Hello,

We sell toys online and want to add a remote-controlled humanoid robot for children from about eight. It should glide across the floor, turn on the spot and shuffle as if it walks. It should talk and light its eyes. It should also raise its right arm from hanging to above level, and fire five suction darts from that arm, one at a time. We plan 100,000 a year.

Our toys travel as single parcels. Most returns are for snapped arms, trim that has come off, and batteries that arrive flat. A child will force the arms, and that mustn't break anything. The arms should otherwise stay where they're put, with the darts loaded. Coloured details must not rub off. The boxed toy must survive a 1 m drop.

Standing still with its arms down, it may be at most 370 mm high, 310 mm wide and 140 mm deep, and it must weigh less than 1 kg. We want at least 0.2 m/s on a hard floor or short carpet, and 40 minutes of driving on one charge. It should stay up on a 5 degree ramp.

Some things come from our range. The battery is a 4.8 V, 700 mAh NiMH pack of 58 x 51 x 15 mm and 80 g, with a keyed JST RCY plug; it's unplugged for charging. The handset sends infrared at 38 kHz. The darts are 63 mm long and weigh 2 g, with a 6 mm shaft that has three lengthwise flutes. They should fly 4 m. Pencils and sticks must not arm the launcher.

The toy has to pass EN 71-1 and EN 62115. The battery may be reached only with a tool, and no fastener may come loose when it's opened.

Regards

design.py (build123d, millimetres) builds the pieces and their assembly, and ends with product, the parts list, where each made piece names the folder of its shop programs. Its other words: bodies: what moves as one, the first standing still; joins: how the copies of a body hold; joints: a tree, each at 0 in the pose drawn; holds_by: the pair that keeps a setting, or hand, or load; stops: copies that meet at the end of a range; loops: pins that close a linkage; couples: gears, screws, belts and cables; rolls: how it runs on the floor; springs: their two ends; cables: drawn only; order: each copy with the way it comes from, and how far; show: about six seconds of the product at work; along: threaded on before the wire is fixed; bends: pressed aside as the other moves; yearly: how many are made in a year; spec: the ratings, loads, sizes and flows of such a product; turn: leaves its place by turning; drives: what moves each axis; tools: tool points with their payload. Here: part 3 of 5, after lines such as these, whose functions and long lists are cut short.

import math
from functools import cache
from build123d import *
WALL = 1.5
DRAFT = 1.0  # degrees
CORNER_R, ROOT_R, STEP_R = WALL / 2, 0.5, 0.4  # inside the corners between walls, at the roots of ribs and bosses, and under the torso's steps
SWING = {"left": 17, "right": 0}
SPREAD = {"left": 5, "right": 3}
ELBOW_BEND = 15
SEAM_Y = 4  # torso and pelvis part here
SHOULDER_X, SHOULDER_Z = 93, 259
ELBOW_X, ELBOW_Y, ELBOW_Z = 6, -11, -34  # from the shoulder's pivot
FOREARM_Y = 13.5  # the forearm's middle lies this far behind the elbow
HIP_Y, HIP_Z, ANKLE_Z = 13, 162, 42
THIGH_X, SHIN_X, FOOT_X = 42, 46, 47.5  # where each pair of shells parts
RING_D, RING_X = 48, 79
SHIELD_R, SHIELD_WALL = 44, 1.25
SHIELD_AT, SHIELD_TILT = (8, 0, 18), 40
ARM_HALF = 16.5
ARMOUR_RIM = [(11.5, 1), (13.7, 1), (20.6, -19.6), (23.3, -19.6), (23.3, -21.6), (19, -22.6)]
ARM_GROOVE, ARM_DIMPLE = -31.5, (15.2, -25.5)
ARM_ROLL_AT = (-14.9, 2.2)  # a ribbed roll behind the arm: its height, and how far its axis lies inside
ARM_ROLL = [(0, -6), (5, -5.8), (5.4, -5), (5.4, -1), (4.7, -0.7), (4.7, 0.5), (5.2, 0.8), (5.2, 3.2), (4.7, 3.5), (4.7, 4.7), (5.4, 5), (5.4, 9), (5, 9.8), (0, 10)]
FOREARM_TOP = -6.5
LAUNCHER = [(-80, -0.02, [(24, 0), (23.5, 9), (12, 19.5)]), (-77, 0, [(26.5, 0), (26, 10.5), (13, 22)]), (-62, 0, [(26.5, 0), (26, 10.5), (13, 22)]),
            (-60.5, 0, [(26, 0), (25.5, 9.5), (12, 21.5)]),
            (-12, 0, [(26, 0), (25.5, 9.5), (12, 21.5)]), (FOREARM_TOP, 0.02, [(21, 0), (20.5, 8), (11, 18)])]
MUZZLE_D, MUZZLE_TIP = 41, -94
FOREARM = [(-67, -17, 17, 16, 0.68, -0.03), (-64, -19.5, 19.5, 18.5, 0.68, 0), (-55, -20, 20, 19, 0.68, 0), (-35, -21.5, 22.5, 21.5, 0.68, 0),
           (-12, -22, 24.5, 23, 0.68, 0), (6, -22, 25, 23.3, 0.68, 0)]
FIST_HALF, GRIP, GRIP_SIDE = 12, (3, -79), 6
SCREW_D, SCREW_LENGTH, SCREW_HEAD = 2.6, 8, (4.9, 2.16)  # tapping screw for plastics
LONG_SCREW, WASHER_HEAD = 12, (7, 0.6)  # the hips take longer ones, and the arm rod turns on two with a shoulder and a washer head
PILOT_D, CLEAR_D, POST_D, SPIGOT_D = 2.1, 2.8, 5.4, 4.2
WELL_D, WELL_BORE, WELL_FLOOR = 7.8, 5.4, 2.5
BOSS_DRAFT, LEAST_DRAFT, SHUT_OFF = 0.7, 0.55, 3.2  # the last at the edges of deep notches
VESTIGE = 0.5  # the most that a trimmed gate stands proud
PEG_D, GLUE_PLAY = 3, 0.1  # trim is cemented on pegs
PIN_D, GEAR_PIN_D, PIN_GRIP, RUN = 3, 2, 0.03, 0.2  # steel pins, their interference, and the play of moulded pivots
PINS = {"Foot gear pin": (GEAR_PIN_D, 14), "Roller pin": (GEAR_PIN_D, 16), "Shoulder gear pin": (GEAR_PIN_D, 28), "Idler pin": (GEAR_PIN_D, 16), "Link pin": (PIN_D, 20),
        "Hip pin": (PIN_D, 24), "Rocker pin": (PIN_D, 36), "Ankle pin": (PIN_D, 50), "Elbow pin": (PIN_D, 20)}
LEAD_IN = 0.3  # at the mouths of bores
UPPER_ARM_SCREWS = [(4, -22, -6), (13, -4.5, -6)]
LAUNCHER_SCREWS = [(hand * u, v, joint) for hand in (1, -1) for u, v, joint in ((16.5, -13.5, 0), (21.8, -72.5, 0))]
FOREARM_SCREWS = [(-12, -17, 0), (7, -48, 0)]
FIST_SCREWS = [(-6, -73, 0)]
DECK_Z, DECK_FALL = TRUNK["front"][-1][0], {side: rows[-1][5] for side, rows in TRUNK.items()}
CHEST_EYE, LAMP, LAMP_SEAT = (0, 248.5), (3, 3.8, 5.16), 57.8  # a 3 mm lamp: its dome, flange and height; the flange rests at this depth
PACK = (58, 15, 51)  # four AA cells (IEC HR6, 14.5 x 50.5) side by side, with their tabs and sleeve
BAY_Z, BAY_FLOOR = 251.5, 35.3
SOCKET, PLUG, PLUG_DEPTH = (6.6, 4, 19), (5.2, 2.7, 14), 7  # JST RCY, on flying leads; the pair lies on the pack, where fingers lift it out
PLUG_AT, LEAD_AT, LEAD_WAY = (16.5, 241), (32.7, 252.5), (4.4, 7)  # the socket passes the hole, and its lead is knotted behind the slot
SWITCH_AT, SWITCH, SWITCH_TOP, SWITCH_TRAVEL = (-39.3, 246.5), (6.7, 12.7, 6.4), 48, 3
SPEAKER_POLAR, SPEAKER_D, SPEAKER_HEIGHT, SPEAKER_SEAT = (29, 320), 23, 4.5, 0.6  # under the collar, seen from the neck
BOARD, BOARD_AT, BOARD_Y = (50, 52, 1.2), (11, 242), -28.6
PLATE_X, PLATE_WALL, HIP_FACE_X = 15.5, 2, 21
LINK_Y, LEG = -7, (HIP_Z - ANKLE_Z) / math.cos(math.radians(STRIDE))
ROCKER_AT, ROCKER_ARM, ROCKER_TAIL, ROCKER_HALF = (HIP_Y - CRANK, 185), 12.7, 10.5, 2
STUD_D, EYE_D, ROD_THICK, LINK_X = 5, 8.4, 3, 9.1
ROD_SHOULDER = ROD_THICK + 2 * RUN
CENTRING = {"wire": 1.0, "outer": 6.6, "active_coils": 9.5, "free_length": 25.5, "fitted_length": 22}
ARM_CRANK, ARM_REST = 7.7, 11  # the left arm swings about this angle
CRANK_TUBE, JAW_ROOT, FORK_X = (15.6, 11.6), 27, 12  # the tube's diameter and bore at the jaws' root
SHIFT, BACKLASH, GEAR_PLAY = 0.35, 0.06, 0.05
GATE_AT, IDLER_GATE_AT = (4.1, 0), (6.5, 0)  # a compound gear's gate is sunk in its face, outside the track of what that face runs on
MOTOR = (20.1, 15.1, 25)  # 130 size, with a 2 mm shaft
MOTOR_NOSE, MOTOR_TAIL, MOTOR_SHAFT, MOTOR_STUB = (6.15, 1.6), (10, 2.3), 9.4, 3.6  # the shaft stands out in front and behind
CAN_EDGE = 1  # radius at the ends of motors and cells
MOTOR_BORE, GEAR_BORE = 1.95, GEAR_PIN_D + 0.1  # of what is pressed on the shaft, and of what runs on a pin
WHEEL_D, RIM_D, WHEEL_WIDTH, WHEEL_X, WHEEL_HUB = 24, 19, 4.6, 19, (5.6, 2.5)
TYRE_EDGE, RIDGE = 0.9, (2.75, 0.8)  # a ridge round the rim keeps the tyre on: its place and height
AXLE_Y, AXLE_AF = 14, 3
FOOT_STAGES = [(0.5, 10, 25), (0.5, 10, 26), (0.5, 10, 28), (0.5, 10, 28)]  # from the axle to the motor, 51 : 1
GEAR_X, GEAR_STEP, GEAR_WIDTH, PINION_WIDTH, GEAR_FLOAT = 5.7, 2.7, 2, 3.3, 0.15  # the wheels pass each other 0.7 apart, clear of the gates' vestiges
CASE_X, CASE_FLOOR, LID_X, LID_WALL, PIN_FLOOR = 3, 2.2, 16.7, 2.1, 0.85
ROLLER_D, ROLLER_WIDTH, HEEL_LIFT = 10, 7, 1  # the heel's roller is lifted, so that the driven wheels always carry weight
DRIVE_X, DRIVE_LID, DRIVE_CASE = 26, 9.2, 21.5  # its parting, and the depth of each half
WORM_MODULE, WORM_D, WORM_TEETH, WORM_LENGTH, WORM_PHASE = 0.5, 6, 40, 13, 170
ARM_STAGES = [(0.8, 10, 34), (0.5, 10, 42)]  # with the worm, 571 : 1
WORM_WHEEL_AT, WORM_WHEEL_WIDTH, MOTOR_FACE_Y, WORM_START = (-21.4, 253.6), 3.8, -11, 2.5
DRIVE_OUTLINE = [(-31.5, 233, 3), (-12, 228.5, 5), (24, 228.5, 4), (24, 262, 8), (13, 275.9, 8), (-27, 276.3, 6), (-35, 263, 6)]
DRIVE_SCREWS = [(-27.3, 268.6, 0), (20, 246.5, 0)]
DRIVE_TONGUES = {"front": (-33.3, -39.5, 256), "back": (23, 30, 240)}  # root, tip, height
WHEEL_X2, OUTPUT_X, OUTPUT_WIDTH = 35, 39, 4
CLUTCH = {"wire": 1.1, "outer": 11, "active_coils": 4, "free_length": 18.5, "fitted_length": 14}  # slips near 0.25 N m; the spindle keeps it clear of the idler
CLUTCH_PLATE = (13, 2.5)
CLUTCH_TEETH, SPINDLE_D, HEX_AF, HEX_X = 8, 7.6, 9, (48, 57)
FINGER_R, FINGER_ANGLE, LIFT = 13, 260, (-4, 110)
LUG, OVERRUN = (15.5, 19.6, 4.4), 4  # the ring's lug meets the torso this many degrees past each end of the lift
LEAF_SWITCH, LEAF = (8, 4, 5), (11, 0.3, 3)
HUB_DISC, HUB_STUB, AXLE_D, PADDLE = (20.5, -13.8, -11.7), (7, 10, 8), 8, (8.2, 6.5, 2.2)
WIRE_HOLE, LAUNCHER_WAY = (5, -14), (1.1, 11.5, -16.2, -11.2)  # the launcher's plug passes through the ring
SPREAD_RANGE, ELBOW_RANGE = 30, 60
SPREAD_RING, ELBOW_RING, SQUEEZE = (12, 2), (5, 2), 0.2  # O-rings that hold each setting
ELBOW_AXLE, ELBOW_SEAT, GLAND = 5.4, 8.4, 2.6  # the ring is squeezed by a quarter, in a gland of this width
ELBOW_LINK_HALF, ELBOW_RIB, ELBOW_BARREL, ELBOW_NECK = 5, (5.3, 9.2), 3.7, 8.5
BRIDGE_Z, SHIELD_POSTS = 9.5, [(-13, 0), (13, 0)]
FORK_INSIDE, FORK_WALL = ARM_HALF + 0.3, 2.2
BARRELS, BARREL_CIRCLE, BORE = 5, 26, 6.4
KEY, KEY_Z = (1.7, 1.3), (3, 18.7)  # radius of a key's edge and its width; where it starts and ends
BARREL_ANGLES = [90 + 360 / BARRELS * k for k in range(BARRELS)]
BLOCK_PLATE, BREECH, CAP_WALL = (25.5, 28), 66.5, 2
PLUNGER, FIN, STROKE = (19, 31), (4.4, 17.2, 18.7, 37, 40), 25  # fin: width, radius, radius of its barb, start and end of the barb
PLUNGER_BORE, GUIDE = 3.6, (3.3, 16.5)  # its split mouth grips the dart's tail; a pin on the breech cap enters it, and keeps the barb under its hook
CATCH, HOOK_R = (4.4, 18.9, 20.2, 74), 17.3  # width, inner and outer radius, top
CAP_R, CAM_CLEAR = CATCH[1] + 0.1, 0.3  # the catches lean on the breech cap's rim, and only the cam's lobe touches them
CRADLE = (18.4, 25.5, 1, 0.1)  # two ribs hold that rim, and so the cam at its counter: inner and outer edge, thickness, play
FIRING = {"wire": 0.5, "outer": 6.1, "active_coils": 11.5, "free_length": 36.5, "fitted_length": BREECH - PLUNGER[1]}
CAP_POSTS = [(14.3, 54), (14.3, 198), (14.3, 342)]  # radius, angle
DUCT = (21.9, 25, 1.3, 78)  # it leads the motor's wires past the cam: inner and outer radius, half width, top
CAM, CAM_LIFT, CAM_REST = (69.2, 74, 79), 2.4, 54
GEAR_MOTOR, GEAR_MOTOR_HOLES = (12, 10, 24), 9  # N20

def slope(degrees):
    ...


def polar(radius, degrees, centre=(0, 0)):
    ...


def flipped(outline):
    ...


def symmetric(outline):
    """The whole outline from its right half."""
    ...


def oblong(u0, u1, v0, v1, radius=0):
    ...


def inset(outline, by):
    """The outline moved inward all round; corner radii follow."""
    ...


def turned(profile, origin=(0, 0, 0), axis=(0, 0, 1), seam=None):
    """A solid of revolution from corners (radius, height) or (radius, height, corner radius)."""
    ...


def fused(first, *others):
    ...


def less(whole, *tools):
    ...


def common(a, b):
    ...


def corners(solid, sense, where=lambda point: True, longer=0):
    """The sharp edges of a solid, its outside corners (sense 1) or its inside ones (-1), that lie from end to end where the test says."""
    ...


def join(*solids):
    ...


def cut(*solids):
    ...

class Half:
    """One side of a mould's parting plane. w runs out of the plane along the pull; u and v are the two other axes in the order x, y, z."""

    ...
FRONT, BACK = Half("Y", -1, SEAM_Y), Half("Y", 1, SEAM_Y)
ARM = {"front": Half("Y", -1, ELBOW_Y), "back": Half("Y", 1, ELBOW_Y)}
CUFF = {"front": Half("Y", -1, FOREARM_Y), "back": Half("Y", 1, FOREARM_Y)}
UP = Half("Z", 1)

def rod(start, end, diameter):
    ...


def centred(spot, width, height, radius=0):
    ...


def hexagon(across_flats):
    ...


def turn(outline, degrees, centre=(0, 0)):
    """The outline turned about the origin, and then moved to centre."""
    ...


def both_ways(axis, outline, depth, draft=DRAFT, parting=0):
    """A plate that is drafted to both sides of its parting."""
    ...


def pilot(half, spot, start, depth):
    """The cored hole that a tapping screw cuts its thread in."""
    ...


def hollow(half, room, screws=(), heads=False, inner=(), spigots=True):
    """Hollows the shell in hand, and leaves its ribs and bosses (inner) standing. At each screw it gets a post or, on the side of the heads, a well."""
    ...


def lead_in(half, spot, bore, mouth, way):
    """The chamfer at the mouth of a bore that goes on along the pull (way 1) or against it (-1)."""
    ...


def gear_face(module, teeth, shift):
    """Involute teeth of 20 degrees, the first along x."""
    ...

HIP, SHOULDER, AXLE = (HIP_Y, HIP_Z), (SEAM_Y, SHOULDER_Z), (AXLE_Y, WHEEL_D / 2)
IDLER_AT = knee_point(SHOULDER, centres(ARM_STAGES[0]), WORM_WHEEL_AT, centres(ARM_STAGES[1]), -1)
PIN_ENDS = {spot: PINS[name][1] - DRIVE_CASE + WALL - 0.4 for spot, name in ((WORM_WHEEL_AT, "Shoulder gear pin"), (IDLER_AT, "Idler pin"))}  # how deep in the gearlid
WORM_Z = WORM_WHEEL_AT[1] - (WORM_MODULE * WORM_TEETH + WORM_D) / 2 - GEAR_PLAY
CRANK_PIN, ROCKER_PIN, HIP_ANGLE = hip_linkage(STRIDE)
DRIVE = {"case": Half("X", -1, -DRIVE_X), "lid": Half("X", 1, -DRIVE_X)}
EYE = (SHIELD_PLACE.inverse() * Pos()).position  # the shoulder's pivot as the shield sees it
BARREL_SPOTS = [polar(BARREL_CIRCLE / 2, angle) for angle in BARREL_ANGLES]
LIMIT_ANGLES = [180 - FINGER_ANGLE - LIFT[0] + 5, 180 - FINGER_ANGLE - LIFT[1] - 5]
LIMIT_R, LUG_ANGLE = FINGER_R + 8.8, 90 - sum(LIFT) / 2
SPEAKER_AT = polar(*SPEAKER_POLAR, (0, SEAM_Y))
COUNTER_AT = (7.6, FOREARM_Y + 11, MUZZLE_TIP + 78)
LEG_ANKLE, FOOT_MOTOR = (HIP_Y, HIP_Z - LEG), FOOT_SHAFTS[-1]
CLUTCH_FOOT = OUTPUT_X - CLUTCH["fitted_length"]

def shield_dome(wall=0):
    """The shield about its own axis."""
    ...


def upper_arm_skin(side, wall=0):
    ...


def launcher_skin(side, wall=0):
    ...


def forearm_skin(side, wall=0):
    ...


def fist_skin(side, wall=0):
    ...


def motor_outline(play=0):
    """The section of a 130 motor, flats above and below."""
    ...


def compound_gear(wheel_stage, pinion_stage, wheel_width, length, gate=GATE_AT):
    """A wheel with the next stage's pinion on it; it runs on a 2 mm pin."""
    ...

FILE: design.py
def make_axle_gear():
    """It is pressed along the axle until it meets the wheel's hub."""
    width = WHEEL_X - WHEEL_HUB[1] - GEAR_X - 3 * GEAR_STEP
    with BuildPart() as part:
        extrude(gear_face(FOOT_STAGES[0][0], FOOT_STAGES[0][2], -SHIFT), width, (0, 0, 1))
        cut(UP.pad(hexagon(AXLE_AF - PIN_GRIP), -1, 4, 0), UP.peg((0, 0), 4.2, width + 0.1, width - 0.7, -45))
    return part.part


def make_motor_pinion():
    """It is pressed on until the shaft meets the step in its bore."""
    deep = MOTOR_SHAFT - CASE_FLOOR - RUN
    with BuildPart() as part:
        extrude(gear_face(*FOOT_STAGES[3][:2], SHIFT), deep + 0.9, (0, 0, 1))
        Hole(0.5)
        cut(UP.peg((0, 0), MOTOR_BORE, 0, deep), lead_in(UP, (0, 0), MOTOR_BORE - LEAD_IN / 2, 0, 1))
    return part.part


def make_axle():
    with BuildPart() as part:
        with BuildSketch():
            RegularPolygon(AXLE_AF / 2, 6, major_radius=False)
        extrude(amount=WHEEL_X + WHEEL_HUB[1], both=True)
    return part.part


def make_wheel():
    """The axle's end is pressed to the bottom of its bore."""
    hub, reach, rim, (middle, rise) = WHEEL_HUB[0] / 2, WHEEL_HUB[1], RIM_D / 2, RIDGE
    with BuildPart() as part:
        with BuildSketch(Plane.XZ):
            Polygon((0, -reach), (hub - LEAD_IN, -reach), (hub, LEAD_IN - reach), (hub, 0), (rim - 0.02, 0), (rim + 0.02, middle - 0.9), (rim + rise, middle - 0.4), (rim + rise, middle + 0.4),
                    (rim + 0.02, middle + 0.9), (rim - 0.02, WHEEL_WIDTH - LEAD_IN), (rim - LEAD_IN, WHEEL_WIDTH), (rim - 1.3, WHEEL_WIDTH), (rim - 1.4, 1.5), (hub + 0.4, 1.5),
                    (hub + 0.3, reach + 1.2), (0, reach + 1.2), align=None)
        revolve(axis=Axis.Z)
        cut(UP.pad(hexagon(AXLE_AF - 0.05), -reach - 1, reach, 0), UP.peg((0, 0), 4.2, -reach - 0.1, 0.7 - reach, 45))
    return part.part


def make_tyre():
    bore, tread, (middle, rise) = RIM_D / 2 - 0.22, WHEEL_D / 2, RIDGE  # it is stretched on
    with BuildPart() as part:
        with BuildSketch(Plane.XZ):
            Polygon((bore, TYRE_EDGE), (tread - 0.5, TYRE_EDGE), (tread, TYRE_EDGE + 0.5), (tread, WHEEL_WIDTH - 0.5), (tread - 0.5, WHEEL_WIDTH), (bore, WHEEL_WIDTH),
                    (bore, middle + 1), (bore + rise + 0.1, middle + 0.4), (bore + rise + 0.1, middle - 0.4), (bore, middle - 1), align=None)
        revolve(axis=Axis.Z)
    return part.part


def make_roller():
    wide, radius, bore = ROLLER_WIDTH / 2, ROLLER_D / 2, (GEAR_PIN_D + 0.1) / 2
    with BuildPart() as part:
        with BuildSketch(Plane.XZ):
            Polygon((bore, 0), (radius, 0), (radius - 0.15, wide - 0.3), (radius - 1.2, wide - 0.3), (radius - 1.25, 0.9), (2.45, 0.9), (2.4, wide),
                    (bore + 0.04, wide), align=None)
            mirror(about=Plane.XZ)
        revolve(axis=Axis.Z)
    return part.part


# ---------------------------------------------------------------- shoulders; round pieces have their axis along z, counted from the middle of the body
def make_shoulder_ring():
    down, radius, (thick, wide, long) = Half("Z", -1, RING_X), RING_D / 2, HUB_STUB
    with BuildPart() as part:
        with BuildSketch(Plane.XZ):
            Polygon((0, RING_X), (radius - 1, RING_X), (radius - 0.15, RING_X - 0.8), (radius, 70.9), (radius + 2, 70.9), (radius + 2, 68.4), (radius - 2.3, 68.4),
                    (radius - 2.4, RING_X - WALL), (0, RING_X - WALL), align=None)
        revolve(axis=Axis.Z)
        cut(*(UP.pad(turn(oblong(radius - 1.2, radius + 2, -2, 2), 22.5 * k), RING_X - 4, RING_X + 1, -2) for k in range(16)))  # notches
        join(down.pad(centred((0, 0), thick + 4.4, wide + 3.6, 2), 1, long + 2.2, BOSS_DRAFT), down.peg((0, 0), 11.2, long + 2, RING_X - HEX_X[1], BOSS_DRAFT))
        join(down.pad(hexagon(HEX_AF), RING_X - HEX_X[1], RING_X - HEX_X[0], LEAST_DRAFT, RING_X - HEX_X[1] + 4),
             down.peg(polar(FINGER_R, FINGER_ANGLE), 3.6, 1, RING_X - 49.5, BOSS_DRAFT))  # the finger works the limit switches
        join(down.pad(turn(oblong(LUG[0], radius - 1.8, -LUG[2] / 2, LUG[2] / 2), LUG_ANGLE), 1, RING_X - 69, LEAST_DRAFT, 10),
             down.pad(turn(oblong(*LUG[:2], -LUG[2] / 2, LUG[2] / 2), LUG_ANGLE), RING_X - 69.1, RING_X - 65.5, LEAST_DRAFT, 10))  # the lug stops the right arm
        cut(down.pad(centred((0, 0), thick + 0.25, wide + 0.2), -1, long - 0.1, LEAST_DRAFT, 0), down.peg((0, 0), CLEAR_D, 0, 12),
            down.peg((0, 0), WELL_BORE, long + 1.9, 40, -LEAST_DRAFT))
        cut(down.pad(oblong(*LAUNCHER_WAY, 0.6), -1, 3, 0))
    return part.part


def make_shoulder_hub():
    """It turns with the ring, and carries the upper arm and the shield on an axle along y."""
    (radius, inner, outer), (thick, wide, long), (paddle, neck, half_thick) = HUB_DISC, HUB_STUB, PADDLE
    key = turn(oblong(2.6, AXLE_D / 2 - 0.2, -1.3, 1.3), 270 - SHIELD_TILT)
    with BuildPart() as part:
        join(common(turned([(0, inner - 1), (radius, inner - 1), (radius, outer + 1), (0, outer + 1)], axis=(1, 0, 0), seam=(0, 0, 1)),
                    both_ways("Y", oblong(inner - 0.15, outer + 0.2, -25, 25), 25)))
        join(both_ways("Y", oblong(inner - 0.1 - long, inner + 1, -wide / 2, wide / 2), thick / 2), both_ways("Y", oblong(outer - 0.5, 0, -neck, neck), half_thick, 0))
        join(rod((0, -half_thick, 0), (0, half_thick, 0), 2 * paddle))
        for sign in (1, -1):
            half = Half("Y", sign)
            join(half.peg((0, 0), AXLE_D + 0.1, 1, ARM_HALF + 0.3, LEAST_DRAFT), half.pad(key, ARM_HALF, ARM_HALF + 2.2, 0))
            join(half.tube((0, 0), SPREAD_RING[0], SPREAD_RING[0] - 1.9, half_thick + 1.2, 1))  # it centres the O-ring
            cut(half.peg((0, 0), PILOT_D, ARM_HALF + 0.3, 1, -LEAST_DRAFT))
        cut(Half("Y", 1).pad(centred((inner, WIRE_HOLE[1]), 9, 4.4), WIRE_HOLE[0] - 2.2, 25, -DRAFT))  # way for the launcher's wires
        cut(pilot(Half("X", 1), (0, 0), inner - long - 0.2, long))
    return part.part


def make_shield():
    room = shield_dome(SHIELD_WALL)
    with BuildPart() as part:
        join(shield_dome())
        hollow(UP, room, [(*spot, BRIDGE_Z + WALL) for spot in SHIELD_POSTS], spigots=False)
    return part.part


def make_shield_bracket():
    """A fork that slides over the hub's axle; its slots take the hub's keys."""
    top, eye, inside = BRIDGE_Z + WALL, (EYE.X, EYE.Z), FORK_INSIDE
    outline = [(-25.2, top), (-25.3, BRIDGE_Z), (-25.2, BRIDGE_Z - 2), (eye[0] - 9.2, eye[1] + 6), (eye[0] - 9, eye[1] - 9, 8.5), (eye[0] + 9, eye[1] - 9, 8.5),
               (eye[0] + 9.2, eye[1] + 4), (27.2, BRIDGE_Z - 2), (27.3, BRIDGE_Z), (27.2, top)]
    low, lean = eye[1] - 10, slope(0.6)

    def fork(at_eye):
        return Half("X", 1).pad(symmetric([(at_eye + 10 * lean, low), (at_eye - (top + 2 - eye[1]) * lean, top + 2)]), -40, 40, 0)

    with BuildPart() as part:
        join(common(Half("Y", 1).pad(outline, -30, 30, 0), fork(inside + FORK_WALL)))
        join(common(fused(*(Half("Y", 1).pad([(eye[0] + u - 0.8, eye[1] + v), (eye[0] + u + 0.8, eye[1] + v), (eye[0] + u + 0.5, top), (eye[0] + u - 0.5, top)], -30, 30,
                                             0) for u, v in ((-15, 15.5), (-5, 8.5), (1.5, 7.6), (8, 7), (14.5, 16)))), fork(inside + 3)))  # ribs
        cut(UP.eased(common(fork(inside), UP.pad(oblong(-50, 50, -50, 50), low - 1, BRIDGE_Z, 0)), beyond=BRIDGE_Z - 1))
        for sign in (1, -1):
            half = Half("Y", sign)
            panel = half.pad([(eye[0] - 6.8, eye[1] + 2), (eye[0] - 7.4, eye[1] + 6.6), (eye[0] - 12.4, eye[1] + 14), (eye[0] - 6.6, eye[1] + 14), (eye[0] - 6.6, eye[1] + 9.5), (eye[0] - 2.5, eye[1] + 5)], inside + 1.4, 25, -3)
            cut(less(fused(half.peg(eye, 14.4, inside + 1.4, 25, -3), panel), half.peg(eye, 7, inside, 30, 3),
                     *(half.pad(turn(oblong(3, 9, -0.7, 0.7), angle, eye), inside, 22, 2) for angle in (30, 150))))
        cut(Half("Y", 1).pad([(eye[0] - 1.5, low), (eye[0] + 1.5, low), (eye[0] + 1.38, eye[1] + 1.4, 1.3), (eye[0] - 1.38, eye[1] + 1.4, 1.3)], -30, 30, 0))
        cut(*(UP.peg(spot, CLEAR_D, 0, 20) for spot in SHIELD_POSTS))
    return part.part


def make_arm_crank():
    """Its slit end grips two flats of the ring's hexagon, and ratchets over them near 0.18 N m when the arm is forced; a foot, which ends at the gearbox's lid, keeps it on."""
    face, (outer, bore), pivot, foot = -ROCKER_HALF, CRANK_TUBE, polar(ARM_CRANK, ARM_REST), polar(ARM_CRANK + 0.3, ARM_REST + 180)
    inward, grown, tip = Half("Z", -1, face), 2 * (JAW_ROOT - face) * slope(LEAST_DRAFT), HEX_X[1] - 0.1
    with BuildPart() as part:
        with BuildSketch(Plane.XY.offset(face)):
            Circle(outer / 2 + 0.8)
            with Locations(Rot(0, 0, ARM_REST)):
                SlotCenterToCenter(2 * ARM_CRANK, EYE_D - 1)
        extrude(amount=2.5, taper=1.5 * DRAFT)
        join(turned([(0, face), ((outer + grown) / 2, face), (outer / 2, JAW_ROOT), (outer / 2 - (tip - JAW_ROOT) * slope(DRAFT), tip), (0, tip)]),
             inward.peg(foot, 3.6, 0, DRIVE_X - DRIVE_LID + face - 0.3, LEAST_DRAFT))
        join(UP.peg(pivot, POST_D, face + 1, face + SCREW_LENGTH + 1.7, DRAFT))
        cut(common(UP.peg((0, 0), bore + grown, face, HEX_X[0] - 2, LEAST_DRAFT), UP.pad(oblong(-9, 4.8, -9, 9), face, HEX_X[0], LEAST_DRAFT)),
            UP.pad(centred((0, 0), 20, 1.6), JAW_ROOT, HEX_X[1] + 1, -SHUT_OFF))
        cut(common(UP.pad(centred((0, 0), 20, HEX_AF - 0.1), HEX_X[0] - 0.5, HEX_X[1] + 1, -LEAST_DRAFT, HEX_X[1] - 4),
                   UP.peg((0, 0), bore, HEX_X[0] - 0.5, HEX_X[1] + 1, -LEAST_DRAFT)))
        cut(pilot(UP, pivot, face - 0.1, SCREW_LENGTH + 0.6))
    return part.part


# ---------------------------------------------------------------- the right shoulder's gearbox
def limit_place(k):
    """A limit switch on the gearcase; its leaf points at the shoulder's axis."""
    return Location(Plane((-DRIVE_X - DRIVE_CASE, *polar(LIMIT_R, LIMIT_ANGLES[k], SHOULDER)), x_dir=(0, *polar(-1, LIMIT_ANGLES[k])), z_dir=(-1, 0, 0)))


def drive_half(side):
    half, lid = DRIVE[side], side == "lid"
    deep, tail = DRIVE_LID if lid else DRIVE_CASE, MOTOR_FACE_Y + MOTOR[2]
    ends = {WORM_WHEEL_AT: 2.1 if lid else WHEEL_X2 + 3.8 - DRIVE_X, IDLER_AT: DRIVE_X - WHEEL_X2 + GEAR_FLOAT if lid else OUTPUT_X + OUTPUT_WIDTH + 0.8 - DRIVE_X}
    floors = {spot: PIN_ENDS[spot] if lid else DRIVE_CASE - WALL + 0.5 for spot in ends}
    inner = [half.rib(oblong(MOTOR_FACE_Y - 1.5, MOTOR_FACE_Y - 0.1, 225, WORM_Z + 6.5)),
             half.rib(oblong(tail + 0.1, tail + 1.5, 225, WORM_Z + (6.5 if lid else 3.5)), -3 if lid else 5.2)]
    inner += [half.peg(spot, 4.1, end, 40, -LEAST_DRAFT) for spot, end in ends.items()]
    if lid:
        inner += [half.tube(SHOULDER, CLUTCH_PLATE[0] + 2.6, CLUTCH_PLATE[0] + RUN, 1.3, 12),
                  half.tube(SHOULDER, 8.6, 6, DRIVE_X - CLUTCH_FOOT + CLUTCH_PLATE[1] + RUN, 12)]  # they locate the clutch
    else:
        inner.append(half.rib(centred((DRIVE_SCREWS[1][0] + 3, DRIVE_SCREWS[1][1]), 6, 4.8)))  # it ties the post to the wall
    with BuildPart() as part:
        join(half.pad(DRIVE_OUTLINE, 0, deep, BOSS_DRAFT))
        hollow(half, half.pad(inset(DRIVE_OUTLINE, 1.5), -1, deep - WALL, BOSS_DRAFT, 0), DRIVE_SCREWS, lid, inner)
        cut(rod((-DRIVE_X, MOTOR_FACE_Y - 3, WORM_Z), (-DRIVE_X, MOTOR_FACE_Y + 1, WORM_Z), MOTOR_NOSE[0] + 0.1),
            rod((-DRIVE_X, tail - 1, WORM_Z), (-DRIVE_X, tail + 3, WORM_Z), MOTOR_TAIL[0] + 0.1))
        if lid:
            join(half.peg(IDLER_AT, 4.1, ends[IDLER_AT], 0, -LEAST_DRAFT))
        cut(*(half.peg(spot, GEAR_PIN_D - PIN_GRIP if lid else GEAR_BORE, end - 1, floors[spot]) for spot, end in ends.items()))
        cut(*(lead_in(half, spot, GEAR_PIN_D - LEAD_IN / 2, end, 1) for spot, end in ends.items()))
        if lid:
            cut(half.peg(IDLER_AT, 2, floors[IDLER_AT] + 1.2, deep + 1, -LEAST_DRAFT))
            join(*(half.pad(oblong(min(root, tip), max(root, tip), z - 5, z + 5, 1), 0, 2, 0) for root, tip, z in DRIVE_TONGUES.values()))
            cut(half.pad(oblong(20, 28, 230.5, 234), -1, 4))  # the motor's wires
        else:
            for angle in LIMIT_ANGLES:
                outline = turn(centred((LIMIT_R + LEAF_SWITCH[0] / 2, 0), LEAF_SWITCH[0] + GLUE_PLAY, LEAF_SWITCH[1] + GLUE_PLAY), angle, SHOULDER)
                join(less(half.pad(inset(outline, -1.1), deep - 0.5, deep + 1.8, 0), half.pad(outline, deep, deep + 3, 0)))
            cut(half.peg(SHOULDER, 14.12, deep - 3, deep + 1), lead_in(half, SHOULDER, 14.1, deep - WALL, 1))
    return part.part


def make_shoulder_gearcase():
    return drive_half("case")


def make_shoulder_gearlid():
    return drive_half("lid")


def make_worm():
    lead, pitch_r = math.pi * WORM_MODULE, WORM_D / 2
    tip, root = pitch_r + WORM_MODULE, pitch_r - 1.25 * WORM_MODULE

    def gap(radius):
        return lead / 4 + 0.02 + (radius - pitch_r) * slope(20)

    groove = Face(Wire.make_polygon([(root, 0, -gap(root)), (tip + 0.1, 0, -gap(tip + 0.1)), (tip + 0.1, 0, gap(tip + 0.1)), (root, 0, gap(root))]))
    one_turn = Solid.sweep(groove, Wire([Edge.make_helix(lead, lead, pitch_r)]), is_frenet=True)
    with BuildPart() as part:
        with BuildSketch(Plane.XZ):
            Polygon((0, 0), (root - 0.1, 0), (root - 0.1, 1.5), (tip, 2.8), (tip, WORM_LENGTH - 1.3), (root - 0.1, WORM_LENGTH - 0.3), (0, WORM_LENGTH), align=None)
        revolve(axis=Axis.Z)
        for k in range(math.ceil(WORM_LENGTH / lead) + 1):
            cut(Pos(0, 0, k * lead) * one_turn)
        cut(UP.peg((0, 0), MOTOR_BORE, -1, MOTOR_SHAFT - WORM_START), UP.peg((0, 0), 1.4, 1, WORM_LENGTH - 2, DRAFT), lead_in(UP, (0, 0), MOTOR_BORE - LEAD_IN / 2, 0, 1))  # the shaft stops on the step
    return part.part


def make_worm_wheel():
    module, teeth, _ = ARM_STAGES[1]
    with BuildPart() as part:
        extrude(gear_face(WORM_MODULE, WORM_TEETH, 0), WORM_WHEEL_WIDTH, (0, 0, 1))
        join(UP.peg((0, 0), 6.7, WORM_WHEEL_WIDTH, WHEEL_X2 + 1.3 - DRIVE_X, BOSS_DRAFT))
        extrude(Plane.XY.offset(WHEEL_X2 + 1.3 - DRIVE_X) * gear_face(module, teeth, SHIFT), 4.2, (0, 0, 1))
        cut(UP.peg((0, 0), GEAR_BORE, 6, 20), UP.peg((0, 0), GEAR_BORE, 6, -1, LEAST_DRAFT))
    return part.part


def make_shoulder_idler():
    return compound_gear(ARM_STAGES[1], ARM_STAGES[0], 3, OUTPUT_X + OUTPUT_WIDTH + 0.6 - WHEEL_X2, IDLER_GATE_AT)


def clutch_teeth(level, grown=0):
    """Radial ridges with flanks of 45 degrees, which point down from this level."""
    ridge = Half("X", 1).pad([(-1.3 - grown, level + 0.3), (1.3 + grown, level + 0.3), (0.15 + grown, level - 0.85 - grown), (-0.15 - grown, level - 0.85 - grown)],
                             7.5 - grown * 3, 10.5 + grown * 3, 0)
    return [Rot(0, 0, 360 / CLUTCH_TEETH * k) * ridge for k in range(CLUTCH_TEETH)]


def make_shoulder_gear():
    with BuildPart() as part:
        extrude(Plane.XY.offset(OUTPUT_X) * gear_face(ARM_STAGES[0][0], ARM_STAGES[0][2], -SHIFT), OUTPUT_WIDTH, (0, 0, 1))
        cut(UP.peg((0, 0), SPINDLE_D + 0.1, 0, 50), *clutch_teeth(OUTPUT_X + OUTPUT_WIDTH, 0.03))
    return part.part


def make_clutch_hub():
    face = OUTPUT_X + OUTPUT_WIDTH
    with BuildPart() as part:
        with BuildSketch(Plane.XZ):
            Polygon((0, CLUTCH_FOOT), (SPINDLE_D / 2 - 0.2, CLUTCH_FOOT), (SPINDLE_D / 2, face), (11, face), (11, face + 2.5), (7, face + 2.5), (6.85, HEX_X[1] - 0.1),
                    (0, HEX_X[1] - 0.1), align=None)
        revolve(axis=Axis.Z)
        join(*clutch_teeth(face))
        cut(UP.pad(hexagon(HEX_AF - 0.05), face + 2, HEX_X[1] + 1, -LEAST_DRAFT, HEX_X[1] - 4), pilot(UP, (0, 0), CLUTCH_FOOT - 0.1, face - CLUTCH_FOOT))
    return part.part


def make_clutch_plate():
    with BuildPart() as part:
        Cylinder(CLUTCH_PLATE[0] / 2, CLUTCH_PLATE[1], align=(Align.CENTER, Align.CENTER, Align.MAX))
        chamfer(part.edges().sort_by(Axis.Z)[0], 0.4)
        Hole(CLEAR_D / 2)
    return part.part


# ---------------------------------------------------------------- arms
def upper_arm_half(side):
    half, back, (paddle, neck, half_thick) = ARM[side], side == "back", PADDLE
    deep, room = ARM_HALF - half.sign * ELBOW_Y, upper_arm_skin(side, WALL)
    boss = half_thick + SPREAD_RING[1] * (1 - SQUEEZE) - ELBOW_Y if back else half_thick + 0.02 + ELBOW_Y
    inner = [half.rib(centred((ELBOW_X + hand * sum(ELBOW_RIB) / 2, ELBOW_Z), ELBOW_RIB[1] - ELBOW_RIB[0], 11.4)) for hand in (1, -1)]
    if back:
        inner += [half.tube((0, 0), 17.6, SPREAD_RING[0] + 0.5, boss, 30), half.rib(oblong(-8, 21, ELBOW_Z + ELBOW_BARREL, ELBOW_Z + ELBOW_BARREL + 2.4), 18)]  # the shelf stops the elbow when it is straight
    with BuildPart() as part:
        join(upper_arm_skin(side))
        join(common(Pos(half.pull * 0.8) * upper_arm_skin(side), half.pad(ARMOUR_RIM, 1.5, deep, true_at=1.5)))
        cut(less(half.pad(oblong(12, 22, ARM_GROOVE, ARM_GROOVE + 1.1), -1, deep + 1, -DRAFT, 0), upper_arm_skin(side, 0.45)))
        if back:
            join(common(turned(ARM_ROLL, half.at(0, ARM_ROLL_AT[0], deep - ARM_ROLL_AT[1]), (1, 0, 0), (0, -1, 0)), half.pad(oblong(-9, 12, -25, -5), deep - 1, deep + 5, 0)))
            room = fused(room, half.pad(centred((2, ARM_ROLL_AT[0]), 12.4, 5), deep - 3, deep + 0.9, 25, deep - WALL))
        else:
            cut(half.pad(oblong(-1, 7, -25.6, -16), deep - 0.5, deep + 3, -10))  # recess round the tab
            join(half.pad([(-8.5, -16.5), (12.5, -16.5), (9, -10), (-5, -10)], deep - 1.4, deep + 0.8, 20, deep - 1),
                 half.pad(centred((3, -19.6), 4.2, 9, 0.8), deep - 1, deep + 1.8, 10))
            cut(*(half.pad(centred((3, v), 11, 1.2, 0.5), deep - 0.5, deep + 3, -10) for v in (-28, -31)))
            cut(less(half.peg(ARM_DIMPLE, 5.4, 1, deep + 3, -5), upper_arm_skin(side, 0.55), half.pad(centred(ARM_DIMPLE, 1, 3.4), 1, deep - 1, 5)))
        hollow(half, room, UPPER_ARM_SCREWS, back, inner)
        if back:
            swept = [(0, -neck), (-14, -neck), (-14, 0), *turn([(14, -neck), (0, -neck)], 180 - SPREAD_RANGE)]
            cut(half.pad(swept, -1, half_thick + 0.3 - ELBOW_Y, BOSS_DRAFT, -ELBOW_Y), half.peg((0, 0), 2 * paddle + 0.9, -1, boss - 0.01, DRAFT))  # the ends of this gap stop the spread
            cut(half.pad(centred((-9, WIRE_HOLE[1]), 6, 4.6), -1, -WIRE_HOLE[0] - ELBOW_Y + 2.5))
            cut(half.pad(oblong(ELBOW_X - ELBOW_LINK_HALF - 0.45, ELBOW_X + ELBOW_LINK_HALF + 0.45, ELBOW_Z - 8, ELBOW_Z - 1), -1, 25, LEAST_DRAFT, 0))
        else:
            join(half.peg((0, 0), 16.4, boss, 0, -DRAFT), half.peg((0, 0), 17.8, 0, deep - WALL + 0.3, -DRAFT))
            cut(half.peg((0, 0), SPREAD_RING[0] + 0.5, boss, deep - WALL, DRAFT))
            cut(half.pad(oblong(ELBOW_X - ELBOW_LINK_HALF - 0.2, ELBOW_X + ELBOW_LINK_HALF + 0.2, ELBOW_Z - 8, ELBOW_Z), -1, 10, LEAST_DRAFT, 4))  # its top stops the elbow when it is bent
        cut(half.peg((0, 0), AXLE_D + 0.1, deep - 3, deep + 3))
        cut(*(rod((ELBOW_X - reach, ELBOW_Y, ELBOW_Z), (ELBOW_X + reach, ELBOW_Y, ELBOW_Z), bore)
              for reach, bore in ((ELBOW_RIB[1] + 0.5, ELBOW_AXLE + 0.1), (ELBOW_LINK_HALF + GLAND, ELBOW_SEAT))))  # each rib is a ring's gland, and beyond it the axle's bearing
    return part.part


@cache
def make_left_upper_arm_front():
    return upper_arm_half("front")


@cache
def make_left_upper_arm_back():
    return upper_arm_half("back")


def make_right_upper_arm_front():
    return mirror(make_left_upper_arm_front(), Plane.YZ)


def make_right_upper_arm_back():
    return mirror(make_left_upper_arm_back(), Plane.YZ)

def make_elbow_link():
    half, top, under = Half("X", 1), FOREARM_TOP + 0.05, FOREARM_TOP - WALL - 0.3
    front, back = FOREARM_Y - ELBOW_NECK, FOREARM_Y + ELBOW_NECK
    outline = [(0, ELBOW_BARREL), (0, 0), polar(6.2, 180 + ELBOW_RANGE), (-1, top), (front, top), (front, under), (front - 3.5, under), (front - 3.5, under - 2.4),
               (back + 3.5, under - 2.4), (back + 3.5, under), (back, under), (back, top),
               (back + 2, top), (back + 2, ELBOW_BARREL, 2.5)]
    with BuildPart() as part:
        join(both_ways("X", outline, ELBOW_LINK_HALF, LEAST_DRAFT))
        for sign in (1, -1):
            side = Half("X", sign)
            join(side.peg((0, 0), 2 * ELBOW_BARREL - 0.1, 0, ELBOW_LINK_HALF, LEAST_DRAFT),
                 side.peg((0, 0), ELBOW_AXLE + 0.04, 4, PINS["Elbow pin"][1] / 2, LEAST_DRAFT))
        cut(half.pad([(front + WALL, under - 0.8), (back - WALL, under - 0.8), (back - WALL, ELBOW_BARREL - WALL), (3.8, ELBOW_BARREL - WALL), (2, top + WALL),
                      (front + WALL, top + WALL)], WALL - ELBOW_LINK_HALF, 6, -DRAFT))
        cut(*(Half("X", sign).peg((0, 0), PIN_D + 0.02, 0, 13, -LEAST_DRAFT) for sign in (1, -1)))  # a steel pin lies in the axle, shut in by the arm's walls
        cut(half.pad(oblong(FOREARM_Y - 3, FOREARM_Y + 2.5, -15, 6), -1.5, 6, -DRAFT))  # way for the wires
    return part.part


def link_notch(half):
    return half.pad(centred((0, FOREARM_TOP - 1), 2 * ELBOW_LINK_HALF + 0.3, 5), -1, ELBOW_NECK + 0.1, true_at=0)


def roof_ribs(half, low=FOREARM_TOP - 6):
    """They stiffen the roof on each side of the elbow link's flange."""
    return [half.rib(oblong(hand * (ELBOW_LINK_HALF + 1.2) - 0.75, hand * (ELBOW_LINK_HALF + 1.2) + 0.75, low, FOREARM_TOP - 0.7)) for hand in (1, -1)]


def forearm_half(side):
    half = CUFF[side]
    with BuildPart() as part:
        join(forearm_skin(side))
        line = [(-13, -16), (-12, -16), (-12, -42), (-16, -50), (-17, -50), (-13, -42)]
        cut(*(less(half.pad(outline, 5, 30, -DRAFT, 14), half.hull(FOREARM, -0.15, level=2)) for outline in (line, *[flipped(line)] * (side == "back"))))  # panel lines
        hollow(half, forearm_skin(side, WALL), FOREARM_SCREWS, side == "back",
               [half.rib(oblong(-10, 10, FOREARM_TOP - WALL + 0.1, FOREARM_TOP - 0.15)), *roof_ribs(half)])
        cut(link_notch(half), half.pad(centred((1, FOREARM[0][0]), 12.2, 8), -1, 6.1, true_at=0))
    return part.part


def make_forearm_front():
    return forearm_half("front")


def make_forearm_back():
    return forearm_half("back")


def fist_half(side):
    half, grip, bore, wrist = CUFF[side], centred(GRIP, GRIP_SIDE, GRIP_SIDE), centred(GRIP, GRIP_SIDE, GRIP_SIDE, CORNER_R), FOREARM[0][0]
    floor = half.at(0, 0, FIST_HALF - WALL).Y
    with BuildPart() as part:
        join(fist_skin(side), half.pad(oblong(-5, 7, wrist - 1, wrist + 3), 0, 6), half.pad(oblong(-8, 10, wrist + WALL + 0.3, wrist + WALL + 2.3), 0, 8))
        join(half.pad([(16, -69), (18.5, -70.5), (18.5, -81.5), (16, -83)], 0, 8, 4))  # back of the hand
        join(half.pad([(16.5, -83), (12.4, -85.6), (9.3, -91.6, 2), (-6.3, -91.6, 2), (-10.5, -85.4), (-9, -84), (-5, -90), (8, -90), (11, -84)], 0, 5, 4))  # the middle fingers stand out
        if side == "front":
            join(half.peg(FIST_SCREWS[0][:2], WELL_D - 0.2, FIST_HALF - 1.4, FIST_HALF + 0.5, 10))
        cut(*(half.pad(turn(oblong(6, 22, -0.5, 0.5), angle, GRIP), FIST_HALF - 0.6, 20, -15) for angle in (40, 185, 235, 305)))  # between the fingers
        hollow(half, fist_skin(side, WALL), FIST_SCREWS, side == "front", [half.pad(inset(bore, -1.4), -3, 20, -4, 0)])
        fillet(corners(part.part, -1, lambda at: abs(at.Y - floor) < 0.01 and max(abs(at.X - GRIP[0]), abs(at.Z - GRIP[1])) < GRIP_SIDE / 2 + 2.2), ROOT_R)  # root of the grip's tube
        cut(half.pad(bore, -1, 20, -4, 0), half.pad(grip, FIST_HALF - 2.2, 20, -50), half.eased(half.pad(oblong(-3.3, 5.3, wrist - 2.5, wrist + 6), -1, 4.3)))
    return part.part


def make_fist_front():
    return fist_half("front")


def make_fist_back():
    return fist_half("back")


# ---------------------------------------------------------------- launcher
def launcher_half(side):
    half, back = CUFF[side], side == "back"
    counter = centred((COUNTER_AT[0], COUNTER_AT[2]), LEAF_SWITCH[1] + GLUE_PLAY, LEAF_SWITCH[2] + GLUE_PLAY)
    socket = COUNTER_AT[1] - FOREARM_Y + LEAF_SWITCH[0]
    (near, far, thick, play), rim = CRADLE, MUZZLE_TIP + BREECH + CAP_WALL / 2
    if back:
        inner = [*roof_ribs(half), half.rib(inset(counter, -1.2), socket - 2.8)]
    else:  # here the roof's ribs reach down to the cam, and keep it on its shaft
        inner = [*roof_ribs(half, MUZZLE_TIP + CAM[2] - 1.2), *(half.rib(centred((u * 1.14, v), 6, 4.6)) for u, v, _ in LAUNCHER_SCREWS[1::2])]
        seat = rod((0, FOREARM_Y, rim - CAP_WALL), (0, FOREARM_Y, rim + CAP_WALL), 2 * (CAP_R + play))
        inner += [less(half.rib(centred((hand * (near + far) / 2, rim), far - near, thick)), seat) for hand in (1, -1)]  # the breech cap's cradle
    with BuildPart() as part:
        join(launcher_skin(side))
        for hand in (1, -1):
            mirrored = (lambda outline: outline) if hand > 0 else flipped
            join(half.pad(mirrored(oblong(24, 27.3, -60, -11)), 0, 6, 3))  # side rail
            join(half.above(turned([(0, 25), (6.5, 25), (5, 29), (3.2, 29.2), (2.8, 28), (0, 27.85)], (0, FOREARM_Y, -18), (hand, 0, 0), (0, 0, 1))))
            join(common(half.pad(mirrored(oblong(14.5, 18.5, -38, -31.5, 1)), 12, 20.3, 5, 17), half.facets(LAUNCHER, -1.6)),
                 common(half.pad(mirrored(oblong(20, 23, -36, -12, 1)), 8, 20, 3, 14), half.facets(LAUNCHER, -1.2)))  # pipes
        vents = [half.pad(oblong(hand * 19.3 - 4.3, hand * 19.3 + 4.3, v, v + 1.3), 5, 30, -DRAFT, 14) for hand in (1, -1)
                 for v in (-76, -73.2, -70.4, -67.6, -64.8) if not (back and v < -68)]
        cut(less(Compound(vents), half.facets(LAUNCHER, 0.55)))
        cut(*(half.pad(oblong(-wide, wide, low, high), depth - 0.5, 30, -20) for wide, low, high, depth in ((8, -27, -17, 27), (5.5, -51, -33, 24), (5.5, -72, -65, 24))))  # panels
        hollow(half, launcher_skin(side, WALL), LAUNCHER_SCREWS, back, inner)
        fillet(corners(part.part, -1, lambda at: abs(abs(at.X) - ELBOW_LINK_HALF - 1.2) < 1.2 and at.Z > FOREARM_TOP - 12), ROOT_R)  # roots of the roof's ribs
        if not back:
            fillet(corners(part.part, -1, lambda at: abs(at.Z - rim) < thick and abs(at.X) > near - 0.5), ROOT_R)  # roots of the cradle
        cut(link_notch(half), rod((0, FOREARM_Y, LAUNCHER[0][0] - 2), (0, FOREARM_Y, LAUNCHER[0][0] + 2.3), 36.4))
        if back:
            cut(half.pad(counter, socket - 4, socket, 0), half.pad(inset(counter, 0.5), socket - 1, 25.2))
    return part.part


def make_launcher_front():
    return launcher_half("front")


def make_launcher_back():
    return launcher_half("back")


def make_muzzle():
    top = LAUNCHER[0][0] - MUZZLE_TIP - 0.05
    with BuildPart() as part:
        with BuildSketch(Plane.XZ):
            Polygon((0, 3.5), (MUZZLE_D / 2 - 1.6, 3.5), (MUZZLE_D / 2 - 0.8, 4.3), (MUZZLE_D / 2 - 0.7, 8), (MUZZLE_D / 2 - 0.1, 8.3), (MUZZLE_D / 2, top),
                    (MUZZLE_D / 2 - 1.5, top), (MUZZLE_D / 2 - 1.8, 6), (0, 6), align=None)
        revolve(axis=Axis.Z)
        with Locations(*BARREL_SPOTS):
            Hole(4.84)
    return part.part


def make_barrel_block():
    (low, high), (width, inner, outer, _), down = BLOCK_PLATE, CATCH, Half("Z", -1, BLOCK_PLATE[0])
    plate = symmetric([(11.2, -19.6), (23.6, -8.6), (23.6, 8.6), (11.2, 19.6), (7.4, 19.6), (7.2, 22.1)])
    with BuildPart() as part:
        join(UP.pad(plate, low, high), *(UP.post(spot, 9.95, high, BREECH, LEAST_DRAFT) for spot in BARREL_SPOTS),
             *(down.post(spot, 9.85, 0, low, LEAST_DRAFT) for spot in BARREL_SPOTS))
        join(*(UP.pad(turn(oblong(16.5, outer + 1.1, -width / 2 - 1.2, width / 2 + 1.2), angle), high, high + 5, LEAST_DRAFT) for angle in BARREL_ANGLES))  # sockets for the catches
        join(*(UP.post(polar(*post), POST_D + 0.7, high, BREECH, LEAST_DRAFT) for post in CAP_POSTS))
        join(*(UP.pad(turn(oblong(11.8, 14, -6, 6), angle), high, BREECH - 0.5, LEAST_DRAFT) for _, angle in CAP_POSTS))  # webs from the posts to the barrels
        cut(*(turned([(0, -1), (BORE / 2 + 0.9, -1), (BORE / 2 + 0.18, 0.6), (BORE / 2, KEY_Z[1]), (BORE / 2 + 0.45, BREECH + 1), (0, BREECH + 1)], (*spot, 0))
              for spot in BARREL_SPOTS))
        for spot, angle in zip(BARREL_SPOTS, BARREL_ANGLES):
            keys = [down.pad(turn(oblong(KEY[0], BORE / 2 + 0.7, -KEY[1] / 2, KEY[1] / 2), angle + 120 * k, spot), low - KEY_Z[1], low - KEY_Z[0], LEAST_DRAFT) for k in range(3)]
            join(less(Compound(keys), UP.peg(spot, BORE, KEY_Z[0] - 0.1, KEY_Z[0] + 2, 45)))
        cut(*(UP.pad(turn(oblong(14, FIN[1] + 0.3, -FIN[0] / 2 - 0.1, FIN[0] / 2 + 0.1), angle), high, high + 5.2, -LEAST_DRAFT) for angle in BARREL_ANGLES))
        cut(*(UP.pad(turn(oblong(14, 19, -FIN[0] / 2 - 0.15, FIN[0] / 2 + 0.15), angle), high + 5, BREECH + 1, -LEAST_DRAFT) for angle in BARREL_ANGLES))  # slots for the fins
        for angle in BARREL_ANGLES:
            socket = turn(oblong(inner + 0.03, outer - 0.03, -width / 2 + 0.03, width / 2 - 0.03), angle)
            cut(UP.pad(socket, low + 1.5, low + 4, 0), UP.pad(inset(socket, -0.04), low + 4, high + 6, -DRAFT))
        cut(*(tool for post in CAP_POSTS for tool in (UP.peg(polar(*post), PILOT_D, BREECH, BREECH - 10, -LEAST_DRAFT),
                                                      UP.peg(polar(*post), 3.4, low - 1, BREECH - 9, LEAST_DRAFT))))
    return part.part


def make_plunger():
    """x points away from the launcher's axis; it is drawn at rest."""
    (front, rear), (width, radius, barb, start, end), circle, bore = PLUNGER, FIN, BARREL_CIRCLE / 2, PLUNGER_BORE / 2
    fin = [(circle + 2, BLOCK_PLATE[1]), (radius, BLOCK_PLATE[1]), (radius, start + 0.15), (barb, start), (barb, start + 0.6), (radius, end), (circle + 3.2, end),
           (circle + 3.2, rear), (circle + 2, rear)]
    with BuildPart() as part:
        join(turned([(bore + 0.9, front), (2.9, front), (3.05, front + 0.4), (3.05, rear), (bore, rear), (bore + 0.1, front + 1.6)], (circle, 0, 0)), both_ways("Y", fin, width / 2, LEAST_DRAFT))
        cut(both_ways("Y", oblong(circle - 0.6, circle + 0.6, front - 1, front + 5.5, 0.5), 4, -DRAFT))
    return part.part


def make_catch():
    """A leaf whose hook holds the armed plunger's barb, until the cam lifts its tail."""
    (width, inner, outer, top), face, foot = CATCH, FIN[3] + STROKE, BLOCK_PLATE[0] + 1.5
    with BuildPart() as part:
        with BuildSketch(Plane.XZ):
            with Locations((inner, foot)):
                Rectangle(outer - inner, top - foot, align=Align.MIN)
            Polygon((inner, face - 4.5), (inner, face - 0.05), (HOOK_R, face + 0.1), (HOOK_R, face - 0.6), align=None)
            Polygon((inner, foot + 0.5), (outer, foot + 0.5), (outer + 0.07, foot + 2), (inner - 0.07, foot + 2), align=None)  # barbs, which bite into the socket
        extrude(amount=width / 2, both=True)
    return part.part


def make_breech_cap():
    (tip, long), (inner, outer, wide, top), face = GUIDE, DUCT, BREECH + CAP_WALL
    with BuildPart() as part:
        with BuildSketch(Plane.XY.offset(BREECH)):
            Circle(CAP_R)
            with Locations((0, -outer)):
                Rectangle(2 * wide + 3.4, 10, align=(Align.CENTER, Align.MIN))
                Rectangle(2 * wide, outer - inner + 1.6, align=(Align.CENTER, Align.MIN), mode=Mode.SUBTRACT)  # here the wires pass under the cam
            Circle(2.1, mode=Mode.SUBTRACT)
            with Locations(*(polar(*post) for post in CAP_POSTS)):
                Circle(CLEAR_D / 2, mode=Mode.SUBTRACT)
            with GridLocations(GEAR_MOTOR_HOLES, 0, 2, 1):
                Circle(0.9, mode=Mode.SUBTRACT)
        extrude(amount=CAP_WALL)
        join(UP.pad(symmetric([(wide + 0.05, -inner - 1.4), (wide + 0.05, 0.05 - outer), (wide + 1.65, 0.05 - outer), (wide + 1.65, -inner)]), face, top, LEAST_DRAFT))  # the duct
        join(*(turned([(0, BREECH - long), (tip / 2 - 0.7, BREECH - long), (tip / 2, BREECH - long + 1.2), (tip / 2 + 0.14, BREECH - 1.5), (2.4, BREECH - 1.5), (2.45, BREECH), (0, BREECH)],
                      (*spot, 0)) for spot in BARREL_SPOTS))  # guide pins, and seats of the springs
        cut(*(UP.pad(turn(oblong(FIN[1] - 1.4, FIN[1] + 2, -1.3, 1.3), angle), BREECH - 1, BREECH + VESTIGE, 5) for angle in BARREL_ANGLES))  # grooves clear the gates on the fins' tips
    return part.part


def make_release_cam():
    (low, top, crown), base, lobe = CAM, CAP_R - CAM_CLEAR, CAP_R + CAM_LIFT
    with BuildPart() as part:
        with BuildSketch(Plane.XY.offset(low)):
            Circle(base)
            Polygon(polar(base - 1, -22), polar(base, -22), polar(lobe, -4), polar(lobe, 4), polar(base, 22), polar(base - 1, 22),
                    (base - 1, 0), align=None)
        extrude(amount=top - low, taper=BOSS_DRAFT)
        cut(less(UP.peg((0, 0), 2 * CAP_R - 3, low - 1, top - 1.6, DRAFT), UP.peg((0, 0), 5.2, low - 2, top, -DRAFT)))
        with BuildSketch(Plane.XY.offset(top)):
            Circle(7.2)
            with PolarLocations(6.2, BARRELS, 360 / BARRELS / 2 - CAM_REST):
                Circle(2.2)  # one count for each dart
            Circle(5.6, mode=Mode.SUBTRACT)
            Circle(2.8)
        extrude(amount=crown - top - 2)
        cut(common(UP.peg((0, 0), 2.95, low - 1, crown), UP.pad(oblong(-2, 0.98, -2, 2), low - 1, crown, 0)))
    return part.part


# ---------------------------------------------------------------- bought parts
def tapping_screw(length, shoulder=0):
    (head, high), shank, (wide, thick), tip = SCREW_HEAD, SCREW_D / 2, WASHER_HEAD, -length - shoulder
    rim = [(STUD_D / 2, -shoulder), (STUD_D / 2, 0), (wide / 2, 0), (wide / 2, thick), (head / 2, thick)] if shoulder else [(head / 2, 0)]
    with BuildPart() as part:
        with BuildSketch(Plane.XZ):
            Polygon((0, tip), (0.25, tip), (shank, tip + 2.08), (shank, -shoulder), *rim, (head / 2, 1.25), (1.65, high), (0, high), align=None)
        revolve(axis=Axis.Z)
        with Locations((0, 0, high)):
            Box(2.6, 0.6, 2.2, mode=Mode.SUBTRACT)
            Box(0.6, 2.6, 2.2, mode=Mode.SUBTRACT)
    return part.part


@cache
def make_screw():
    return tapping_screw(SCREW_LENGTH)


def make_crank_screw():
    return tapping_screw(LONG_SCREW)


def make_rod_screw():
    return tapping_screw(SCREW_LENGTH, ROD_SHOULDER)


def make_motor_screw():
    with BuildPart() as part:
        Cylinder(1.5, 1.6, align=(Align.CENTER, Align.CENTER, Align.MIN))
        Cylinder(0.8, 4, align=(Align.CENTER, Align.CENTER, Align.MAX))
    return part.part


def dowel(diameter, length):
    with BuildPart() as part:
        Cylinder(diameter / 2, length, align=(Align.CENTER, Align.CENTER, Align.MIN))
        chamfer(part.edges().filter_by(GeomType.CIRCLE), diameter / 10)
    return part.part


def o_ring(bore, cord):
    with BuildPart() as part:
        Torus((bore + cord) / 2, cord / 2)
    return part.part


def coil(spring):
    with BuildPart() as part:
        with BuildSketch():
            Circle(spring["outer"] / 2)
            Circle(spring["outer"] / 2 - spring["wire"], mode=Mode.SUBTRACT)
        extrude(amount=spring["fitted_length"])
    return part.part


def make_centring_spring():
    return coil(CENTRING)


def make_clutch_spring():
    return coil(CLUTCH)


def make_firing_spring():
    return coil(FIRING)


def make_motor():
    with BuildPart() as part:
        extrude(motor_outline(), MOTOR[2], (0, 0, -1))
        fillet(part.edges().group_by(Axis.Z)[-1], CAN_EDGE)
        join(rod((0, 0, 0), (0, 0, MOTOR_NOSE[1]), MOTOR_NOSE[0]), rod((0, 0, -MOTOR[2]), (0, 0, -MOTOR[2] - MOTOR_TAIL[1]), MOTOR_TAIL[0]))
        cut(rod((0, 0, -MOTOR[2] - MOTOR_STUB), (0, 0, 3), 2.06))
    return part.part


def make_motor_shaft():
    with BuildPart() as part:
        join(rod((0, 0, -MOTOR[2] - MOTOR_STUB), (0, 0, MOTOR_SHAFT), 2))
    return part.part


def make_gear_motor():
    wide, thick, long = GEAR_MOTOR
    with BuildPart() as part:
        Box(wide, thick, 9, align=(Align.CENTER, Align.CENTER, Align.MAX))
        join(common(rod((0, 0, -9), (0, 0, -long), wide), UP.pad(centred((0, 0), wide + 1, thick), -long, -9, 0)), rod((0, 0, 0), (0, 0, 0.7), 4))
        cut(rod((0, 0, -6), (0, 0, 1), 3.06), *(rod((hand * GEAR_MOTOR_HOLES / 2, 0, -3), (hand * GEAR_MOTOR_HOLES / 2, 0, 1), 1.6) for hand in (1, -1)))
    return part.part


def make_gear_motor_shaft():
    with BuildPart() as part:
        join(rod((0, 0, -5.95), (0, 0, 10), 3))
        cut(UP.pad(oblong(1, 2, -2, 2), 2, 11, 0))
    return part.part


def make_leaf_switch():
    """It stands on z = 0, with its leaf along x."""
    with BuildPart() as part:
        Box(*LEAF_SWITCH, align=(Align.MAX, Align.CENTER, Align.MIN))
    return part.part


def make_switch_leaf():
    with BuildPart() as part:
        with Locations((0, 0, LEAF_SWITCH[2])):
            Box(*LEAF, align=(Align.MIN, Align.CENTER, Align.MAX))
    return part.part


def make_power_switch():
    with BuildPart() as part:
        Box(*SWITCH, align=(Align.CENTER, Align.CENTER, Align.MAX))
        Box(2.1, 3 + SWITCH_TRAVEL, 3, mode=Mode.SUBTRACT)
    return part.part


def make_switch_slider():
    with BuildPart() as part:
        with Locations((0, 0, -0.05)):
            Box(2, 3, 1.4, align=(Align.CENTER, Align.CENTER, Align.MAX))
            Box(1.5, 1.5, 3.05, align=(Align.CENTER, Align.CENTER, Align.MIN))
    return part.part


def make_battery_pack():
    with BuildPart() as part:
        with BuildSketch():
            SlotOverall(*PACK[:2])
        extrude(amount=PACK[2] / 2, both=True)
        fillet(part.edges().filter_by(Plane.XY), CAN_EDGE)
    return part.part


def make_battery_socket():
    with BuildPart() as part:
        Box(*SOCKET, align=(Align.CENTER, Align.CENTER, Align.MIN))
        with Locations((0, 0, SOCKET[2])):
            Box(PLUG[0] - 0.04, PLUG[1] - 0.04, 2 * PLUG_DEPTH, mode=Mode.SUBTRACT)
            with Locations((1.3, SOCKET[1] / 2)):
                Box(1.2, 2, 2 * PLUG_DEPTH, mode=Mode.SUBTRACT)  # keyway
    return part.part


def make_battery_plug():
    with BuildPart() as part:
        Box(*PLUG, align=(Align.CENTER, Align.CENTER, Align.MIN))
        with Locations((1.3, PLUG[1] / 2, PLUG[2] / 2)):
            Box(1, 1.2, PLUG[2])  # key
    return part.part


def make_chest_lamp():
    dome, flange, high = LAMP
    with BuildPart() as part:
        join(turned([(0, 0), (flange / 2, 0), (flange / 2, 1), (dome / 2, 1), (dome / 2, high, dome / 2 - 0.01), (0, high)]))
        Box(dome, 0.5, 4, align=(Align.CENTER, Align.CENTER, Align.MAX))  # its two leads
    return part.part


def make_speaker():
    with BuildPart() as part:
        with BuildSketch(Plane.XZ):
            Polygon((0, 0), (6.5, 0), (6.5, 2), (SPEAKER_D / 2, 2.8), (SPEAKER_D / 2, SPEAKER_HEIGHT), (SPEAKER_D / 2 - 1.6, SPEAKER_HEIGHT), (4, 3.2),
                    (0, 3.8), align=None)
        revolve(axis=Axis.Z)
    return part.part


# ---------------------------------------------------------------- where the links stand
def facing(sign, x, spot, angle=0):
    """The place of a piece whose axis runs across the robot, toward +x or -x; its own x lies at this angle from +y."""
    return Pos(x, *spot) * Rot(angle, 0, 0) * Location(Plane((0, 0, 0), x_dir=(0, 1, 0), z_dir=(sign, 0, 0)))


def upright(sign, x, spot):
    return facing(sign, x, spot, 90 - 90 * sign)


HAND, SHELL = {"left": 1, "right": -1}, {"outer": 1, "inner": -1}
FLIP = Rot(180, 0, 0)
SWUNG = {side: Pos(0, *SHOULDER) * Rot(-SWING[side], 0, 0) for side in HAND}
SPINDLE = {side: SWUNG[side] * upright(hand, 0, (0, 0)) for side, hand in HAND.items()}
HUB = {side: SWUNG[side] * Rot(0, 0, 90 - 90 * hand) * Pos(SHOULDER_X, 0, 0) for side, hand in HAND.items()}
ARMS = {side: SWUNG[side] * Pos(hand * SHOULDER_X, 0, 0) * Rot(0, -hand * SPREAD[side], 0) for side, hand in HAND.items()}
FOREARMS = {side: ARMS[side] * Pos(hand * ELBOW_X, ELBOW_Y, ELBOW_Z) * Rot(-ELBOW_BEND, 0, 0) for side, hand in HAND.items()}
BARRELS_AT = FOREARMS["right"] * Pos(0, FOREARM_Y, MUZZLE_TIP)
LEGS = {side: Pos(0, *HIP) * Rot(HIP_ANGLE[side], 0, 0) * Pos(0, -HIP_Y, -HIP_Z) for side in HAND}
FEET = {side: Pos(hand * FOOT_X, *polar(LEG, HIP_ANGLE[side] - 90, (0, HIP_Z - ANKLE_Z))) for side, hand in HAND.items()}
CRANKS = {side: LEGS[side] * facing(-hand, hand * (PLATE_X - RUN), HIP) for side, hand in HAND.items()}
FOOT_MOTORS = [foot * facing(1, CASE_X, FOOT_MOTOR) for foot in FEET.values()]
SHOULDER_MOTOR = Location(Plane((-DRIVE_X, MOTOR_FACE_Y, WORM_Z), x_dir=(0, 0, 1), z_dir=(0, -1, 0)))
WHEELS = [foot * facing(sign, sign * WHEEL_X, AXLE) for foot in FEET.values() for sign in (1, -1)]
LEAF_SWITCHES = [limit_place(0), limit_place(1), FOREARMS["right"] * Location(Plane(COUNTER_AT, x_dir=(0, -1, 0), z_dir=(0, 0, -1))) * Pos(0, 0, -LEAF_SWITCH[2] / 2)]
SLIDER = BACK.seat((SWITCH_AT[0], SWITCH_AT[1] - SWITCH_TRAVEL / 2), SWITCH_TOP)
SPEAKER = Pos(*SPEAKER_AT, DECK_Z + SPEAKER_SEAT - DECK_FALL["front"] * (SEAM_Y - SPEAKER_AT[1])) * Rot(math.degrees(math.atan(DECK_FALL["front"])), 0, 0) * Pos(0, 0,
        -SPEAKER_HEIGHT)
MAIN_BOARD_AT = Location(Plane((BOARD_AT[0], BOARD_Y, BOARD_AT[1]), x_dir=(-1, 0, 0), z_dir=(0, 1, 0)))
SOCKET_AT, LAMP_AT = Pos(BACK.at(*PLUG_AT, BAY_FLOOR + PACK[1] + SOCKET[1] / 2)), FRONT.seat(CHEST_EYE, LAMP_SEAT - 1)
